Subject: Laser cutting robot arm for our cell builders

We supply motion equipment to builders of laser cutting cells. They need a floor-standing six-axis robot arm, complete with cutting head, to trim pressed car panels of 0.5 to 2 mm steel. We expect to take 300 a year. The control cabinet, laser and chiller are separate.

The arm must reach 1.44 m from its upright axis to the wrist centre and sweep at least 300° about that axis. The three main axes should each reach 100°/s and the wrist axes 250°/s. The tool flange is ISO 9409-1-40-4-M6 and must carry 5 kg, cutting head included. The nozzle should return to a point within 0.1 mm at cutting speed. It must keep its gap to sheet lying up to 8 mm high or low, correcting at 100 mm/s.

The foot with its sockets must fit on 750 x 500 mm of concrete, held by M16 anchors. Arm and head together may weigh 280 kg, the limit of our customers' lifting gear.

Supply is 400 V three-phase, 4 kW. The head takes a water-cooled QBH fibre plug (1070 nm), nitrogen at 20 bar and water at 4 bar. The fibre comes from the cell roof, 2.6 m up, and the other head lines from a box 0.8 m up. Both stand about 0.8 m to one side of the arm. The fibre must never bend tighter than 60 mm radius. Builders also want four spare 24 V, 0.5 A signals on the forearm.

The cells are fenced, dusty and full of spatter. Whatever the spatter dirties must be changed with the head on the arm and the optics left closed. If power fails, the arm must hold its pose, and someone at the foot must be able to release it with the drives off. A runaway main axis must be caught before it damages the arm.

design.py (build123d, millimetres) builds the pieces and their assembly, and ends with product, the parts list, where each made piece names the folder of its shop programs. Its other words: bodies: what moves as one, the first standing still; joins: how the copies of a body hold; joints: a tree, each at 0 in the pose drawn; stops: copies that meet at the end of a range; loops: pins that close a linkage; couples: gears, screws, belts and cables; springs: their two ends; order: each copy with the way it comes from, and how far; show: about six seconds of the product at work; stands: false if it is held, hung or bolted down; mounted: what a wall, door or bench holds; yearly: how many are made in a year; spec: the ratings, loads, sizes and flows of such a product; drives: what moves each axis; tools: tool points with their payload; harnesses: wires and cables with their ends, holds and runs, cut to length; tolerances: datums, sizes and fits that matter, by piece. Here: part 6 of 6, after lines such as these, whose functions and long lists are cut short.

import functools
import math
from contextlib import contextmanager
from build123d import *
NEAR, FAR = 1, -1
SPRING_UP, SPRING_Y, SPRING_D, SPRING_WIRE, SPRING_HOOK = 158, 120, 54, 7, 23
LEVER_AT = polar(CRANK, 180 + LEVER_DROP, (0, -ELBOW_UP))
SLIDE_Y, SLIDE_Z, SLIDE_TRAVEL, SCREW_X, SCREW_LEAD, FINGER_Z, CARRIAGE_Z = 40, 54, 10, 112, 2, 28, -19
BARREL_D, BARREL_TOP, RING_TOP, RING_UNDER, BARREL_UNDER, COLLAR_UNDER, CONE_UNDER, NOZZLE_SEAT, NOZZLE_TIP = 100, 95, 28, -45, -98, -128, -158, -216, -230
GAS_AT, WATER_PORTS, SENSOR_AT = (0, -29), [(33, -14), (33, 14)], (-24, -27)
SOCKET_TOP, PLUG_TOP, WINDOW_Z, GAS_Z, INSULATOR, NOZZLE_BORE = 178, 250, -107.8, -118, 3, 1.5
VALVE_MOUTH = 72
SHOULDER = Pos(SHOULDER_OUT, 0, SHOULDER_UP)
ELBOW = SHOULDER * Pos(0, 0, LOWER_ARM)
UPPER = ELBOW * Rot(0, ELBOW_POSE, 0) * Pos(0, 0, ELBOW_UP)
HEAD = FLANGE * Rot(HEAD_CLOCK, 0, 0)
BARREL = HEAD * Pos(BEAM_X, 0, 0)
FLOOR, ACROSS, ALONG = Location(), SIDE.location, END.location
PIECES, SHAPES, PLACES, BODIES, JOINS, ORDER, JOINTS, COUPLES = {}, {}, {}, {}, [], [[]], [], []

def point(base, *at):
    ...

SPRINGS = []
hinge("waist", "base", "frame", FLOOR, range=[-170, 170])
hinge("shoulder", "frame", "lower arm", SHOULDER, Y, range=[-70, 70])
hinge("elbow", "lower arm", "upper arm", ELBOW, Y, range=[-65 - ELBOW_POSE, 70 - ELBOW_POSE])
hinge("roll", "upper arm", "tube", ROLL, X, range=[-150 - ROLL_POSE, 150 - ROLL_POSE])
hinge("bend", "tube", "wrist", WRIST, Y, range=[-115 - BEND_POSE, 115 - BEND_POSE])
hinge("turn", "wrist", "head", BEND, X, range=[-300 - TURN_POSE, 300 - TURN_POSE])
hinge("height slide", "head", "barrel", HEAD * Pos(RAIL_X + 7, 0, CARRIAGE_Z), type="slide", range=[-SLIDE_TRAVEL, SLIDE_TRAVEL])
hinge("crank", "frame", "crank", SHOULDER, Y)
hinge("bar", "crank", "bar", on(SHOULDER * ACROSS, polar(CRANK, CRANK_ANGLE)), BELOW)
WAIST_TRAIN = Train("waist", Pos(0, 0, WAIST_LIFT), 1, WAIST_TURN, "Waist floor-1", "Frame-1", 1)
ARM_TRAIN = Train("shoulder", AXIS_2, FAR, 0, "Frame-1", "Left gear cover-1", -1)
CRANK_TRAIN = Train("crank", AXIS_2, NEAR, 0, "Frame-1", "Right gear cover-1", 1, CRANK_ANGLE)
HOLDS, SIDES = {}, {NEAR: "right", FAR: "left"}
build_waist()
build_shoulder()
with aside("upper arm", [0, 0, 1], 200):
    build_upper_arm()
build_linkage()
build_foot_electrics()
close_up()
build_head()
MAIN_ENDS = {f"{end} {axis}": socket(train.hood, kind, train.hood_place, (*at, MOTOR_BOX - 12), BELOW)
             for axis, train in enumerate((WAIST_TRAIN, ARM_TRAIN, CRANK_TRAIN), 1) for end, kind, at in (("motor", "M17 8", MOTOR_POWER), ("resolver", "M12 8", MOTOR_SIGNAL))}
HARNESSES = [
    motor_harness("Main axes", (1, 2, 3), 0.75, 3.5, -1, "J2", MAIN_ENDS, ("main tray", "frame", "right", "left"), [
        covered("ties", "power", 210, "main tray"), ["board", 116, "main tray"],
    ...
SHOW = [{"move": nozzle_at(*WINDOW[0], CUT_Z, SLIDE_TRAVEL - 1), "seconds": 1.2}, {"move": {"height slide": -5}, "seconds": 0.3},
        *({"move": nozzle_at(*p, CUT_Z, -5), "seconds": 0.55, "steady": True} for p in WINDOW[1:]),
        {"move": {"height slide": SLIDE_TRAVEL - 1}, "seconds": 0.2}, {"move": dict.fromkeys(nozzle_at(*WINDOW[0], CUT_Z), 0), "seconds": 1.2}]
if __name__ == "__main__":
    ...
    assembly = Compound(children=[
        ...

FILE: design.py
        *[place * SHAPES["Key 8x7x16"]() for place in PLACES["Key 8x7x16"]],  # Key 8x7x16
        *[place * SHAPES["Second wheel"]() for place in PLACES["Second wheel"]],  # Second wheel
        *[place * SHAPES["Second wheel half"]() for place in PLACES["Second wheel half"]],  # Second wheel half
        *[place * SHAPES["Shaft circlip 42"]() for place in PLACES["Shaft circlip 42"]],  # Shaft circlip 42
        *[place * SHAPES["Bearing 30203 inner ring"]() for place in PLACES["Bearing 30203 inner ring"]],  # Bearing 30203 inner ring
        *[place * SHAPES["Bearing 30203 outer ring"]() for place in PLACES["Bearing 30203 outer ring"]],  # Bearing 30203 outer ring
        *[place * SHAPES["First shaft"]() for place in PLACES["First shaft"]],  # First shaft
        *[place * SHAPES["Key 4x4x10"]() for place in PLACES["Key 4x4x10"]],  # Key 4x4x10
        *[place * SHAPES["First wheel"]() for place in PLACES["First wheel"]],  # First wheel
        *[place * SHAPES["Bearing 6201 inner ring"]() for place in PLACES["Bearing 6201 inner ring"]],  # Bearing 6201 inner ring
        *[place * SHAPES["Bearing 6201 outer ring"]() for place in PLACES["Bearing 6201 outer ring"]],  # Bearing 6201 outer ring
        *[place * SHAPES["Cap screw M8x20"]() for place in PLACES["Cap screw M8x20"]],  # Cap screw M8x20
        *[place * SHAPES["Dowel 8x20"]() for place in PLACES["Dowel 8x20"]],  # Dowel 8x20
        *[place * SHAPES["Frame"]() for place in PLACES["Frame"]],  # Frame
        *[place * SHAPES["Shim 28x40"]() for place in PLACES["Shim 28x40"]],  # Shim 28x40
        *[place * SHAPES["Shaft seal 80x100"]() for place in PLACES["Shaft seal 80x100"]],  # Shaft seal 80x100
        *[place * SHAPES["Dowel 10x35"]() for place in PLACES["Dowel 10x35"]],  # Dowel 10x35
        *[place * SHAPES["Stop buffer"]() for place in PLACES["Stop buffer"]],  # Stop buffer
        *[place * SHAPES["Cup plug"]() for place in PLACES["Cup plug"]],  # Cup plug
        *[place * SHAPES["Cap screw M8x25"]() for place in PLACES["Cap screw M8x25"]],  # Cap screw M8x25
        *[place * SHAPES["Cap screw M8x40"]() for place in PLACES["Cap screw M8x40"]],  # Cap screw M8x40
        *[place * SHAPES["Harness liner"]() for place in PLACES["Harness liner"]],  # Harness liner
        *[place * SHAPES["Lower arm"]() for place in PLACES["Lower arm"]],  # Lower arm
        *[place * SHAPES["Tie mount"]() for place in PLACES["Tie mount"]],  # Tie mount
        *[place * SHAPES["Button screw M5x12"]() for place in PLACES["Button screw M5x12"]],  # Button screw M5x12
        *[place * SHAPES["Damper"]() for place in PLACES["Damper"]],  # Damper
        *[place * SHAPES["Damper sleeve"]() for place in PLACES["Damper sleeve"]],  # Damper sleeve
        *[place * SHAPES["Button screw M6x25"]() for place in PLACES["Button screw M6x25"]],  # Button screw M6x25
        *[place * SHAPES["Rear damper"]() for place in PLACES["Rear damper"]],  # Rear damper
        *[place * SHAPES["Bearing 61816 inner ring"]() for place in PLACES["Bearing 61816 inner ring"]],  # Bearing 61816 inner ring
        *[place * SHAPES["Bearing 61816 outer ring"]() for place in PLACES["Bearing 61816 outer ring"]],  # Bearing 61816 outer ring
        *[place * SHAPES["Crank"]() for place in PLACES["Crank"]],  # Crank
        *[place * SHAPES["Bar pin"]() for place in PLACES["Bar pin"]],  # Bar pin
        *[place * SHAPES["Output shaft"]() for place in PLACES["Output shaft"]],  # Output shaft
        *[place * SHAPES["Bearing 32916 inner ring"]() for place in PLACES["Bearing 32916 inner ring"]],  # Bearing 32916 inner ring
        *[place * SHAPES["Bearing 32916 outer ring"]() for place in PLACES["Bearing 32916 outer ring"]],  # Bearing 32916 outer ring
        *[place * SHAPES["O-ring 77x1.5"]() for place in PLACES["O-ring 77x1.5"]],  # O-ring 77x1.5
        *[place * SHAPES["Dowel 10x32"]() for place in PLACES["Dowel 10x32"]],  # Dowel 10x32
        *[place * SHAPES["Cap screw M10x120"]() for place in PLACES["Cap screw M10x120"]],  # Cap screw M10x120
        *[place * SHAPES["Left gear cover"]() for place in PLACES["Left gear cover"]],  # Left gear cover
        *[place * SHAPES["Shim 90x110"]() for place in PLACES["Shim 90x110"]],  # Shim 90x110
        *[place * SHAPES["Spring bush"]() for place in PLACES["Spring bush"]],  # Spring bush
        *[place * SHAPES["Spring eye"]() for place in PLACES["Spring eye"]],  # Spring eye
        *[place * SHAPES["Spring pivot screw"]() for place in PLACES["Spring pivot screw"]],  # Spring pivot screw
        *[place * SHAPES["Cap screw M8x20 painted"]() for place in PLACES["Cap screw M8x20 painted"]],  # Cap screw M8x20 painted
        *[place * SHAPES["O-ring 28x3"]() for place in PLACES["O-ring 28x3"]],  # O-ring 28x3
        *[place * SHAPES["Main motor"]() for place in PLACES["Main motor"]],  # Main motor
        *[place * SHAPES["Main motor rotor"]() for place in PLACES["Main motor rotor"]],  # Main motor rotor
        *[place * SHAPES["Cap screw M8x25 painted"]() for place in PLACES["Cap screw M8x25 painted"]],  # Cap screw M8x25 painted
        *[place * SHAPES["Main motor connection box"]() for place in PLACES["Main motor connection box"]],  # Main motor connection box
        *[place * SHAPES["Cap screw M4x45 painted"]() for place in PLACES["Cap screw M4x45 painted"]],  # Cap screw M4x45 painted
        *[place * SHAPES["Right gear cover"]() for place in PLACES["Right gear cover"]],  # Right gear cover
        *[place * SHAPES["Button screw M5x10"]() for place in PLACES["Button screw M5x10"]],  # Button screw M5x10
        *[place * SHAPES["Elbow housing"]() for place in PLACES["Elbow housing"]],  # Elbow housing
        *[place * SHAPES["Sealing disc"]() for place in PLACES["Sealing disc"]],  # Sealing disc
        *[place * SHAPES["Bearing 30205 inner ring"]() for place in PLACES["Bearing 30205 inner ring"]],  # Bearing 30205 inner ring
        *[place * SHAPES["Bearing 30205 outer ring"]() for place in PLACES["Bearing 30205 outer ring"]],  # Bearing 30205 outer ring
        *[place * SHAPES["Shaft seal 42x52"]() for place in PLACES["Shaft seal 42x52"]],  # Shaft seal 42x52
        *[place * SHAPES["Bearing 61820 inner ring"]() for place in PLACES["Bearing 61820 inner ring"]],  # Bearing 61820 inner ring
        *[place * SHAPES["Bearing 61820 outer ring"]() for place in PLACES["Bearing 61820 outer ring"]],  # Bearing 61820 outer ring
        *[place * SHAPES["Shaft seal 110x130"]() for place in PLACES["Shaft seal 110x130"]],  # Shaft seal 110x130
        *[place * SHAPES["Roll spindle"]() for place in PLACES["Roll spindle"]],  # Roll spindle
        *[place * SHAPES["Arm tube"]() for place in PLACES["Arm tube"]],  # Arm tube
        *[place * SHAPES["Tube end ring"]() for place in PLACES["Tube end ring"]],  # Tube end ring
        *[place * SHAPES["Key 5x5x12"]() for place in PLACES["Key 5x5x12"]],  # Key 5x5x12
        *[place * SHAPES["Roll pinion"]() for place in PLACES["Roll pinion"]],  # Roll pinion
        *[place * SHAPES["Bearing 6000 inner ring"]() for place in PLACES["Bearing 6000 inner ring"]],  # Bearing 6000 inner ring
        *[place * SHAPES["Bearing 6000 outer ring"]() for place in PLACES["Bearing 6000 outer ring"]],  # Bearing 6000 outer ring
        *[place * SHAPES["Roll wheel"]() for place in PLACES["Roll wheel"]],  # Roll wheel
        *[place * SHAPES["Roll wheel half"]() for place in PLACES["Roll wheel half"]],  # Roll wheel half
        *[place * SHAPES["Lock nut"]() for place in PLACES["Lock nut"]],  # Lock nut
        *[place * SHAPES["Dowel 6x30"]() for place in PLACES["Dowel 6x30"]],  # Dowel 6x30
        *[place * SHAPES["Bulkhead"]() for place in PLACES["Bulkhead"]],  # Bulkhead
        *[place * SHAPES["Bearing 6002 inner ring"]() for place in PLACES["Bearing 6002 inner ring"]],  # Bearing 6002 inner ring
        *[place * SHAPES["Bearing 6002 outer ring"]() for place in PLACES["Bearing 6002 outer ring"]],  # Bearing 6002 outer ring
        *[place * SHAPES["Wrist gear case"]() for place in PLACES["Wrist gear case"]],  # Wrist gear case
        *[place * SHAPES["Dowel 6x16"]() for place in PLACES["Dowel 6x16"]],  # Dowel 6x16
        *[place * SHAPES["Cap screw M6x25 painted"]() for place in PLACES["Cap screw M6x25 painted"]],  # Cap screw M6x25 painted
        *[place * SHAPES["Bend drive shaft"]() for place in PLACES["Bend drive shaft"]],  # Bend drive shaft
        *[place * SHAPES["Bend shaft pinion"]() for place in PLACES["Bend shaft pinion"]],  # Bend shaft pinion
        *[place * SHAPES["Bearing 6804 inner ring"]() for place in PLACES["Bearing 6804 inner ring"]],  # Bearing 6804 inner ring
        *[place * SHAPES["Bearing 6804 outer ring"]() for place in PLACES["Bearing 6804 outer ring"]],  # Bearing 6804 outer ring
        *[place * SHAPES["Bore circlip 32"]() for place in PLACES["Bore circlip 32"]],  # Bore circlip 32
        *[place * SHAPES["Wrist fork"]() for place in PLACES["Wrist fork"]],  # Wrist fork
        *[place * SHAPES["Shaft seal 35x42"]() for place in PLACES["Shaft seal 35x42"]],  # Shaft seal 35x42
        *[place * SHAPES["Tilt body"]() for place in PLACES["Tilt body"]],  # Tilt body
        *[place * SHAPES["Bearing 688 inner ring"]() for place in PLACES["Bearing 688 inner ring"]],  # Bearing 688 inner ring
        *[place * SHAPES["Bearing 688 outer ring"]() for place in PLACES["Bearing 688 outer ring"]],  # Bearing 688 outer ring
        *[place * SHAPES["Flange bevel wheel"]() for place in PLACES["Flange bevel wheel"]],  # Flange bevel wheel
        *[place * SHAPES["Shim 42x52"]() for place in PLACES["Shim 42x52"]],  # Shim 42x52
        *[place * SHAPES["Bearing 3205 inner ring"]() for place in PLACES["Bearing 3205 inner ring"]],  # Bearing 3205 inner ring
        *[place * SHAPES["Bearing 3205 outer ring"]() for place in PLACES["Bearing 3205 outer ring"]],  # Bearing 3205 outer ring
        *[place * SHAPES["Bore circlip 52"]() for place in PLACES["Bore circlip 52"]],  # Bore circlip 52
        *[place * SHAPES["Shaft seal 32x52"]() for place in PLACES["Shaft seal 32x52"]],  # Shaft seal 32x52
        *[place * SHAPES["Tool flange"]() for place in PLACES["Tool flange"]],  # Tool flange
        *[place * SHAPES["Key 4x4x16"]() for place in PLACES["Key 4x4x16"]],  # Key 4x4x16
        *[place * SHAPES["End washer M5"]() for place in PLACES["End washer M5"]],  # End washer M5
        *[place * SHAPES["Cap screw M5x10"]() for place in PLACES["Cap screw M5x10"]],  # Cap screw M5x10
        *[place * SHAPES["Set screw M6x6"]() for place in PLACES["Set screw M6x6"]],  # Set screw M6x6
        *[place * SHAPES["Sealing cap"]() for place in PLACES["Sealing cap"]],  # Sealing cap
        *[place * SHAPES["Cheek bevel pinion"]() for place in PLACES["Cheek bevel pinion"]],  # Cheek bevel pinion
        *[place * SHAPES["Shim 12x18"]() for place in PLACES["Shim 12x18"]],  # Shim 12x18
        *[place * SHAPES["Bearing 6001 inner ring"]() for place in PLACES["Bearing 6001 inner ring"]],  # Bearing 6001 inner ring
        *[place * SHAPES["Bearing 6001 outer ring"]() for place in PLACES["Bearing 6001 outer ring"]],  # Bearing 6001 outer ring
        *[place * SHAPES["Layshaft sleeve"]() for place in PLACES["Layshaft sleeve"]],  # Layshaft sleeve
        *[place * SHAPES["Turn drive shaft"]() for place in PLACES["Turn drive shaft"]],  # Turn drive shaft
        *[place * SHAPES["Turn shaft pinion"]() for place in PLACES["Turn shaft pinion"]],  # Turn shaft pinion
        *[place * SHAPES["Shaft collar"]() for place in PLACES["Shaft collar"]],  # Shaft collar
        *[place * SHAPES["Bearing retainer"]() for place in PLACES["Bearing retainer"]],  # Bearing retainer
        *[place * SHAPES["Steady sleeve"]() for place in PLACES["Steady sleeve"]],  # Steady sleeve
        *[place * SHAPES["Button screw M4x10"]() for place in PLACES["Button screw M4x10"]],  # Button screw M4x10
        *[place * SHAPES["Key 3x3x16"]() for place in PLACES["Key 3x3x16"]],  # Key 3x3x16
        *[place * SHAPES["Lay wheel"]() for place in PLACES["Lay wheel"]],  # Lay wheel
        *[place * SHAPES["Trunnion"]() for place in PLACES["Trunnion"]],  # Trunnion
        *[place * SHAPES["Bend bevel wheel"]() for place in PLACES["Bend bevel wheel"]],  # Bend bevel wheel
        *[place * SHAPES["Cap screw M5x25"]() for place in PLACES["Cap screw M5x25"]],  # Cap screw M5x25
        *[place * SHAPES["Dowel 5x28"]() for place in PLACES["Dowel 5x28"]],  # Dowel 5x28
        *[place * SHAPES["Flange bevel pinion"]() for place in PLACES["Flange bevel pinion"]],  # Flange bevel pinion
        *[place * SHAPES["Shim 17x24"]() for place in PLACES["Shim 17x24"]],  # Shim 17x24
        *[place * SHAPES["Bearing 6903 inner ring"]() for place in PLACES["Bearing 6903 inner ring"]],  # Bearing 6903 inner ring
        *[place * SHAPES["Bearing 6903 outer ring"]() for place in PLACES["Bearing 6903 outer ring"]],  # Bearing 6903 outer ring
        *[place * SHAPES["Cross shaft collar"]() for place in PLACES["Cross shaft collar"]],  # Cross shaft collar
        *[place * SHAPES["Key 5x5x10"]() for place in PLACES["Key 5x5x10"]],  # Key 5x5x10
        *[place * SHAPES["Turn bevel wheel"]() for place in PLACES["Turn bevel wheel"]],  # Turn bevel wheel
        *[place * SHAPES["Cheek cap"]() for place in PLACES["Cheek cap"]],  # Cheek cap
        *[place * SHAPES["Shim 26x32"]() for place in PLACES["Shim 26x32"]],  # Shim 26x32
        *[place * SHAPES["Cap screw M4x12 painted"]() for place in PLACES["Cap screw M4x12 painted"]],  # Cap screw M4x12 painted
        *[place * SHAPES["Pulley 72 bore 10"]() for place in PLACES["Pulley 72 bore 10"]],  # Pulley 72 bore 10
        *[place * SHAPES["Set screw M4x8"]() for place in PLACES["Set screw M4x8"]],  # Set screw M4x8
        *[place * SHAPES["Timing belt 15"]() for place in PLACES["Timing belt 15"]],  # Timing belt 15
        *[place * SHAPES["Pulley 72 bore 15"]() for place in PLACES["Pulley 72 bore 15"]],  # Pulley 72 bore 15
        *[place * SHAPES["Key 2x2x10"]() for place in PLACES["Key 2x2x10"]],  # Key 2x2x10
        *[place * SHAPES["Pulley 72 bore 8"]() for place in PLACES["Pulley 72 bore 8"]],  # Pulley 72 bore 8
        *[place * SHAPES["Timing belt 9"]() for place in PLACES["Timing belt 9"]],  # Timing belt 9
        *[place * SHAPES["Pulley spacer"]() for place in PLACES["Pulley spacer"]],  # Pulley spacer
        *[place * SHAPES["Motor plate"]() for place in PLACES["Motor plate"]],  # Motor plate
        *[place * SHAPES["Cap screw M6x40"]() for place in PLACES["Cap screw M6x40"]],  # Cap screw M6x40
        *[place * SHAPES["Cap screw M6x25"]() for place in PLACES["Cap screw M6x25"]],  # Cap screw M6x25
        *[place * SHAPES["Wrist motor"]() for place in PLACES["Wrist motor"]],  # Wrist motor
        *[place * SHAPES["Wrist motor rotor"]() for place in PLACES["Wrist motor rotor"]],  # Wrist motor rotor
        *[place * SHAPES["Motor pulley 15"]() for place in PLACES["Motor pulley 15"]],  # Motor pulley 15
        *[place * SHAPES["Set screw M3x3"]() for place in PLACES["Set screw M3x3"]],  # Set screw M3x3
        *[place * SHAPES["Washer M4"]() for place in PLACES["Washer M4"]],  # Washer M4
        *[place * SHAPES["Cap screw M4x16"]() for place in PLACES["Cap screw M4x16"]],  # Cap screw M4x16
        *[place * SHAPES["Motor pulley 9"]() for place in PLACES["Motor pulley 9"]],  # Motor pulley 9
        *[place * SHAPES["Belt cam"]() for place in PLACES["Belt cam"]],  # Belt cam
        *[place * SHAPES["Window cap"]() for place in PLACES["Window cap"]],  # Window cap
        *[place * SHAPES["Motor end plate"]() for place in PLACES["Motor end plate"]],  # Motor end plate
        *[place * SHAPES["Button screw M4x12"]() for place in PLACES["Button screw M4x12"]],  # Button screw M4x12
        *[place * SHAPES["Button screw M5x8"]() for place in PLACES["Button screw M5x8"]],  # Button screw M5x8
        *[place * SHAPES["Elbow shaft"]() for place in PLACES["Elbow shaft"]],  # Elbow shaft
        *[place * SHAPES["Shim 25x35"]() for place in PLACES["Shim 25x35"]],  # Shim 25x35
        *[place * SHAPES["Cap screw M5x16 painted"]() for place in PLACES["Cap screw M5x16 painted"]],  # Cap screw M5x16 painted
        *[place * SHAPES["Parallel bar"]() for place in PLACES["Parallel bar"]],  # Parallel bar
        *[place * SHAPES["Bearing 3005 inner ring"]() for place in PLACES["Bearing 3005 inner ring"]],  # Bearing 3005 inner ring
        *[place * SHAPES["Bearing 3005 outer ring"]() for place in PLACES["Bearing 3005 outer ring"]],  # Bearing 3005 outer ring
        *[place * SHAPES["Bar sleeve"]() for place in PLACES["Bar sleeve"]],  # Bar sleeve
        *[place * SHAPES["End washer M8"]() for place in PLACES["End washer M8"]],  # End washer M8
        *[place * SHAPES["Balancing spring"]() for place in PLACES["Balancing spring"]],  # Balancing spring
        *[place * SHAPES["Cable duct"]() for place in PLACES["Cable duct"]],  # Cable duct
        *[place * SHAPES["Cap screw M5x50 painted"]() for place in PLACES["Cap screw M5x50 painted"]],  # Cap screw M5x50 painted
        *[place * SHAPES["User box"]() for place in PLACES["User box"]],  # User box
        *[place * SHAPES["Cap screw M5x16"]() for place in PLACES["Cap screw M5x16"]],  # Cap screw M5x16
        *[place * SHAPES["Conduit gland"]() for place in PLACES["Conduit gland"]],  # Conduit gland
        *[place * SHAPES["Hose bracket"]() for place in PLACES["Hose bracket"]],  # Hose bracket
        *[place * SHAPES["Button screw M5x16 painted"]() for place in PLACES["Button screw M5x16 painted"]],  # Button screw M5x16 painted
        *[place * SHAPES["Cable clip 20"]() for place in PLACES["Cable clip 20"]],  # Cable clip 20
        *[place * SHAPES["Cap screw M5x8"]() for place in PLACES["Cap screw M5x8"]],  # Cap screw M5x8
        *[place * SHAPES["Board tray"]() for place in PLACES["Board tray"]],  # Board tray
        *[place * SHAPES["Board standoff"]() for place in PLACES["Board standoff"]],  # Board standoff
        *[place * SHAPES["Measurement board"]() for place in PLACES["Measurement board"]],  # Measurement board
        *[place * SHAPES["Cap screw M3x6"]() for place in PLACES["Cap screw M3x6"]],  # Cap screw M3x6
        *[place * SHAPES["Battery"]() for place in PLACES["Battery"]],  # Battery
        *[place * SHAPES["Button screw M4x8"]() for place in PLACES["Button screw M4x8"]],  # Button screw M4x8
        *[place * SHAPES["Connector plate"]() for place in PLACES["Connector plate"]],  # Connector plate
        *[place * SHAPES["Power socket"]() for place in PLACES["Power socket"]],  # Power socket
        *[place * SHAPES["Signal socket"]() for place in PLACES["Signal socket"]],  # Signal socket
        *[place * SHAPES["Button screw M3x8"]() for place in PLACES["Button screw M3x8"]],  # Button screw M3x8
        *[place * SHAPES["User socket"]() for place in PLACES["User socket"]],  # User socket
        *[place * SHAPES["Brake button"]() for place in PLACES["Brake button"]],  # Brake button
        *[place * SHAPES["Earth screw"]() for place in PLACES["Earth screw"]],  # Earth screw
        *[place * SHAPES["User box lid"]() for place in PLACES["User box lid"]],  # User box lid
        *[place * SHAPES["Button screw M4x10 painted"]() for place in PLACES["Button screw M4x10 painted"]],  # Button screw M4x10 painted
        *[place * SHAPES["Rear cover"]() for place in PLACES["Rear cover"]],  # Rear cover
        *[place * SHAPES["Cap screw M4x30"]() for place in PLACES["Cap screw M4x30"]],  # Cap screw M4x30
        *[place * SHAPES["Service cover"]() for place in PLACES["Service cover"]],  # Service cover
        *[place * SHAPES["Washer M16"]() for place in PLACES["Washer M16"]],  # Washer M16
        *[place * SHAPES["Front anchor"]() for place in PLACES["Front anchor"]],  # Front anchor
        *[place * SHAPES["Rear anchor"]() for place in PLACES["Rear anchor"]],  # Rear anchor
        *[place * SHAPES["Dowel 6x12"]() for place in PLACES["Dowel 6x12"]],  # Dowel 6x12
        *[place * SHAPES["Adapter flange"]() for place in PLACES["Adapter flange"]],  # Adapter flange
        *[place * SHAPES["Slide frame"]() for place in PLACES["Slide frame"]],  # Slide frame
        *[place * SHAPES["Guide rail"]() for place in PLACES["Guide rail"]],  # Guide rail
        *[place * SHAPES["Guide carriage"]() for place in PLACES["Guide carriage"]],  # Guide carriage
        *[place * SHAPES["Cap screw M3x12"]() for place in PLACES["Cap screw M3x12"]],  # Cap screw M3x12
        *[place * SHAPES["Nut bracket"]() for place in PLACES["Nut bracket"]],  # Nut bracket
        *[place * SHAPES["Ball nut"]() for place in PLACES["Ball nut"]],  # Ball nut
        *[place * SHAPES["Cap screw M3x10"]() for place in PLACES["Cap screw M3x10"]],  # Cap screw M3x10
        *[place * SHAPES["Slide motor"]() for place in PLACES["Slide motor"]],  # Slide motor
        *[place * SHAPES["Slide screw"]() for place in PLACES["Slide screw"]],  # Slide screw
        *[place * SHAPES["Cap screw M3x20"]() for place in PLACES["Cap screw M3x20"]],  # Cap screw M3x20
        *[place * SHAPES["Saddle"]() for place in PLACES["Saddle"]],  # Saddle
        *[place * SHAPES["Slide cover"]() for place in PLACES["Slide cover"]],  # Slide cover
        *[place * SHAPES["Head plate"]() for place in PLACES["Head plate"]],  # Head plate
        *[place * SHAPES["Tool adapter"]() for place in PLACES["Tool adapter"]],  # Tool adapter
        *[place * SHAPES["Cap screw M5x12"]() for place in PLACES["Cap screw M5x12"]],  # Cap screw M5x12
        *[place * SHAPES["Cap screw M4x10"]() for place in PLACES["Cap screw M4x10"]],  # Cap screw M4x10
        *[place * SHAPES["Barrel base"]() for place in PLACES["Barrel base"]],  # Barrel base
        *[place * SHAPES["Fixed window"]() for place in PLACES["Fixed window"]],  # Fixed window
        *[place * SHAPES["Barrel ring"]() for place in PLACES["Barrel ring"]],  # Barrel ring
        *[place * SHAPES["Cap screw M4x50"]() for place in PLACES["Cap screw M4x50"]],  # Cap screw M4x50
        *[place * SHAPES["Nozzle collar"]() for place in PLACES["Nozzle collar"]],  # Nozzle collar
        *[place * SHAPES["O-ring 6x1.5"]() for place in PLACES["O-ring 6x1.5"]],  # O-ring 6x1.5
        *[place * SHAPES["Set screw M4x4"]() for place in PLACES["Set screw M4x4"]],  # Set screw M4x4
        *[place * SHAPES["Cap screw M4x25"]() for place in PLACES["Cap screw M4x25"]],  # Cap screw M4x25
        *[place * SHAPES["Window drawer"]() for place in PLACES["Window drawer"]],  # Window drawer
        *[place * SHAPES["Protective window"]() for place in PLACES["Protective window"]],  # Protective window
        *[place * SHAPES["Window seal"]() for place in PLACES["Window seal"]],  # Window seal
        *[place * SHAPES["Gas pipe"]() for place in PLACES["Gas pipe"]],  # Gas pipe
        *[place * SHAPES["Optics tube"]() for place in PLACES["Optics tube"]],  # Optics tube
        *[place * SHAPES["Collimating lens"]() for place in PLACES["Collimating lens"]],  # Collimating lens
        *[place * SHAPES["Lens ring"]() for place in PLACES["Lens ring"]],  # Lens ring
        *[place * SHAPES["Focusing lens"]() for place in PLACES["Focusing lens"]],  # Focusing lens
        *[place * SHAPES["Focus spindle"]() for place in PLACES["Focus spindle"]],  # Focus spindle
        *[place * SHAPES["Dowel 3x8"]() for place in PLACES["Dowel 3x8"]],  # Dowel 3x8
        *[place * SHAPES["Shaft circlip 8"]() for place in PLACES["Shaft circlip 8"]],  # Shaft circlip 8
        *[place * SHAPES["Button screw M4x30"]() for place in PLACES["Button screw M4x30"]],  # Button screw M4x30
        *[place * SHAPES["Barrel top"]() for place in PLACES["Barrel top"]],  # Barrel top
        *[place * SHAPES["Cap screw M4x70"]() for place in PLACES["Cap screw M4x70"]],  # Cap screw M4x70
        *[place * SHAPES["Fibre socket"]() for place in PLACES["Fibre socket"]],  # Fibre socket
        *[place * SHAPES["Set screw M4x12"]() for place in PLACES["Set screw M4x12"]],  # Set screw M4x12
        *[place * SHAPES["Hose fitting"]() for place in PLACES["Hose fitting"]],  # Hose fitting
        *[place * SHAPES["Coolant valve"]() for place in PLACES["Coolant valve"]],  # Coolant valve
        *[place * SHAPES["Sensor socket"]() for place in PLACES["Sensor socket"]],  # Sensor socket
        *[place * SHAPES["Sensor body"]() for place in PLACES["Sensor body"]],  # Sensor body
        *[place * SHAPES["Insulator"]() for place in PLACES["Insulator"]],  # Insulator
        *[place * SHAPES["Sensor cone"]() for place in PLACES["Sensor cone"]],  # Sensor cone
        *[place * SHAPES["Sensor contact"]() for place in PLACES["Sensor contact"]],  # Sensor contact
        *[place * SHAPES["Nozzle"]() for place in PLACES["Nozzle"]],  # Nozzle
        *[place * SHAPES["Fibre plug"]() for place in PLACES["Fibre plug"]],  # Fibre plug
        *[place * SHAPES["Fibre conduit"]() for place in PLACES["Fibre conduit"]],  # Fibre conduit
        *[place * SHAPES["Conduit clamp"]() for place in PLACES["Conduit clamp"]],  # Conduit clamp
        *[place * SHAPES["Cuff tie"]() for place in PLACES["Cuff tie"]],  # Cuff tie
        *[place * SHAPES["Hose elbow"]() for place in PLACES["Hose elbow"]],  # Hose elbow
        *[place * SHAPES["Cable plug"]() for place in PLACES["Cable plug"]],  # Cable plug
    ])

product = {
    "name": "Six-axis laser cutting robot arm",
    "yearly": 300,
    "pieces": PIECES,
    "bodies": BODIES,
    "joins": JOINS,
    "joints": JOINTS,
    "loops": [{"between": ["bar", "upper arm"], "at": point(UPPER * ACROSS, *LEVER_AT, 0), "axis": [0, 1, 0]}],
    "couples": COUPLES,
    "springs": [{"copy": f"Balancing spring-{k + 1}", "from": [f"{SIDES[s]} lower eye", point(SHOULDER, 0, -s * SPRING_Y, SPRING_UP + SPRING_HOOK)],
                 "to": [f"{SIDES[s]} upper eye", point(ELBOW, 0, -s * SPRING_Y, -SPRING_HOOK)]} for k, s in enumerate((NEAR, FAR))] + SPRINGS,
    "stops": [{"joint": "height slide", "at": s * SLIDE_TRAVEL, "between": ["Nut bracket-1", "Slide frame-1"]} for s in (-1, 1)],
    "drives": [
        {"joint": "waist", "by": WAIST_TRAIN.by, "rated": 380, "peak": 950, "speed": 120, "brake": True},  # 124 to 1
        {"joint": "shoulder", "by": ARM_TRAIN.by, "rated": 380, "peak": 950, "speed": 120, "brake": True},
        {"joint": "elbow", "by": CRANK_TRAIN.by, "rated": 380, "peak": 950, "speed": 120, "brake": True, "with": "shoulder"},
        {"joint": "roll", "by": ["Wrist motor-1", "Wrist motor rotor-1"], "rated": 32, "peak": 70, "speed": 280, "brake": True},  # 32 to 1
        {"joint": "bend", "by": ["Wrist motor-2", "Wrist motor rotor-2"], "rated": 30, "peak": 70, "speed": 280, "brake": True, "with": "roll"},  # 44 to 1, limited by its gears
        {"joint": "turn", "by": ["Wrist motor-3", "Wrist motor rotor-3"], "rated": 10, "peak": 25, "speed": 280, "brake": True, "with": "bend"},  # 88 to 1, limited by its gears; it turns with roll too
        {"joint": "height slide", "by": ["Slide motor-1", "Slide screw-1"], "rated": 200, "peak": 450, "speed": 150, "brake": True},
    ],
    "tools": [{"on": "Tool flange-1", "at": point(HEAD), "payload_kg": 5}],
    "tolerances": {"together": [["Frame", "Right gear cover"], ["Frame", "Left gear cover"], ["Frame", "Waist floor"], ["Elbow housing", "Bulkhead"], ["Bulkhead", "Motor plate"], ["Wrist gear case", "Wrist fork"],
                                ["Tilt body", "Trunnion"], ["Waist floor", "Stop dog"]]},
    "harnesses": HARNESSES,
    "order": ORDER[0],
    "show": SHOW,
    "stands": False,
    "mounted": ["Foot-1", "Front anchor-1", "Rear anchor-1", "Rear anchor-2"],
    "spec": {"grams": 246000, "volts": 400, "watts": 4000,
             "flows": [{"of": "nitrogen", "bar": 20, "in": point(BARREL, *GAS_AT, BARREL_TOP + 28), "out": point(BARREL, 0, 0, NOZZLE_TIP + 1), "bore": NOZZLE_BORE},
                       {"of": "water", "bar": 4, "in": point(BARREL, *WATER_PORTS[1], BARREL_TOP + VALVE_MOUTH - 2), "out": point(BARREL, *WATER_PORTS[0], BARREL_TOP + 28), "bore": 3}]},
}
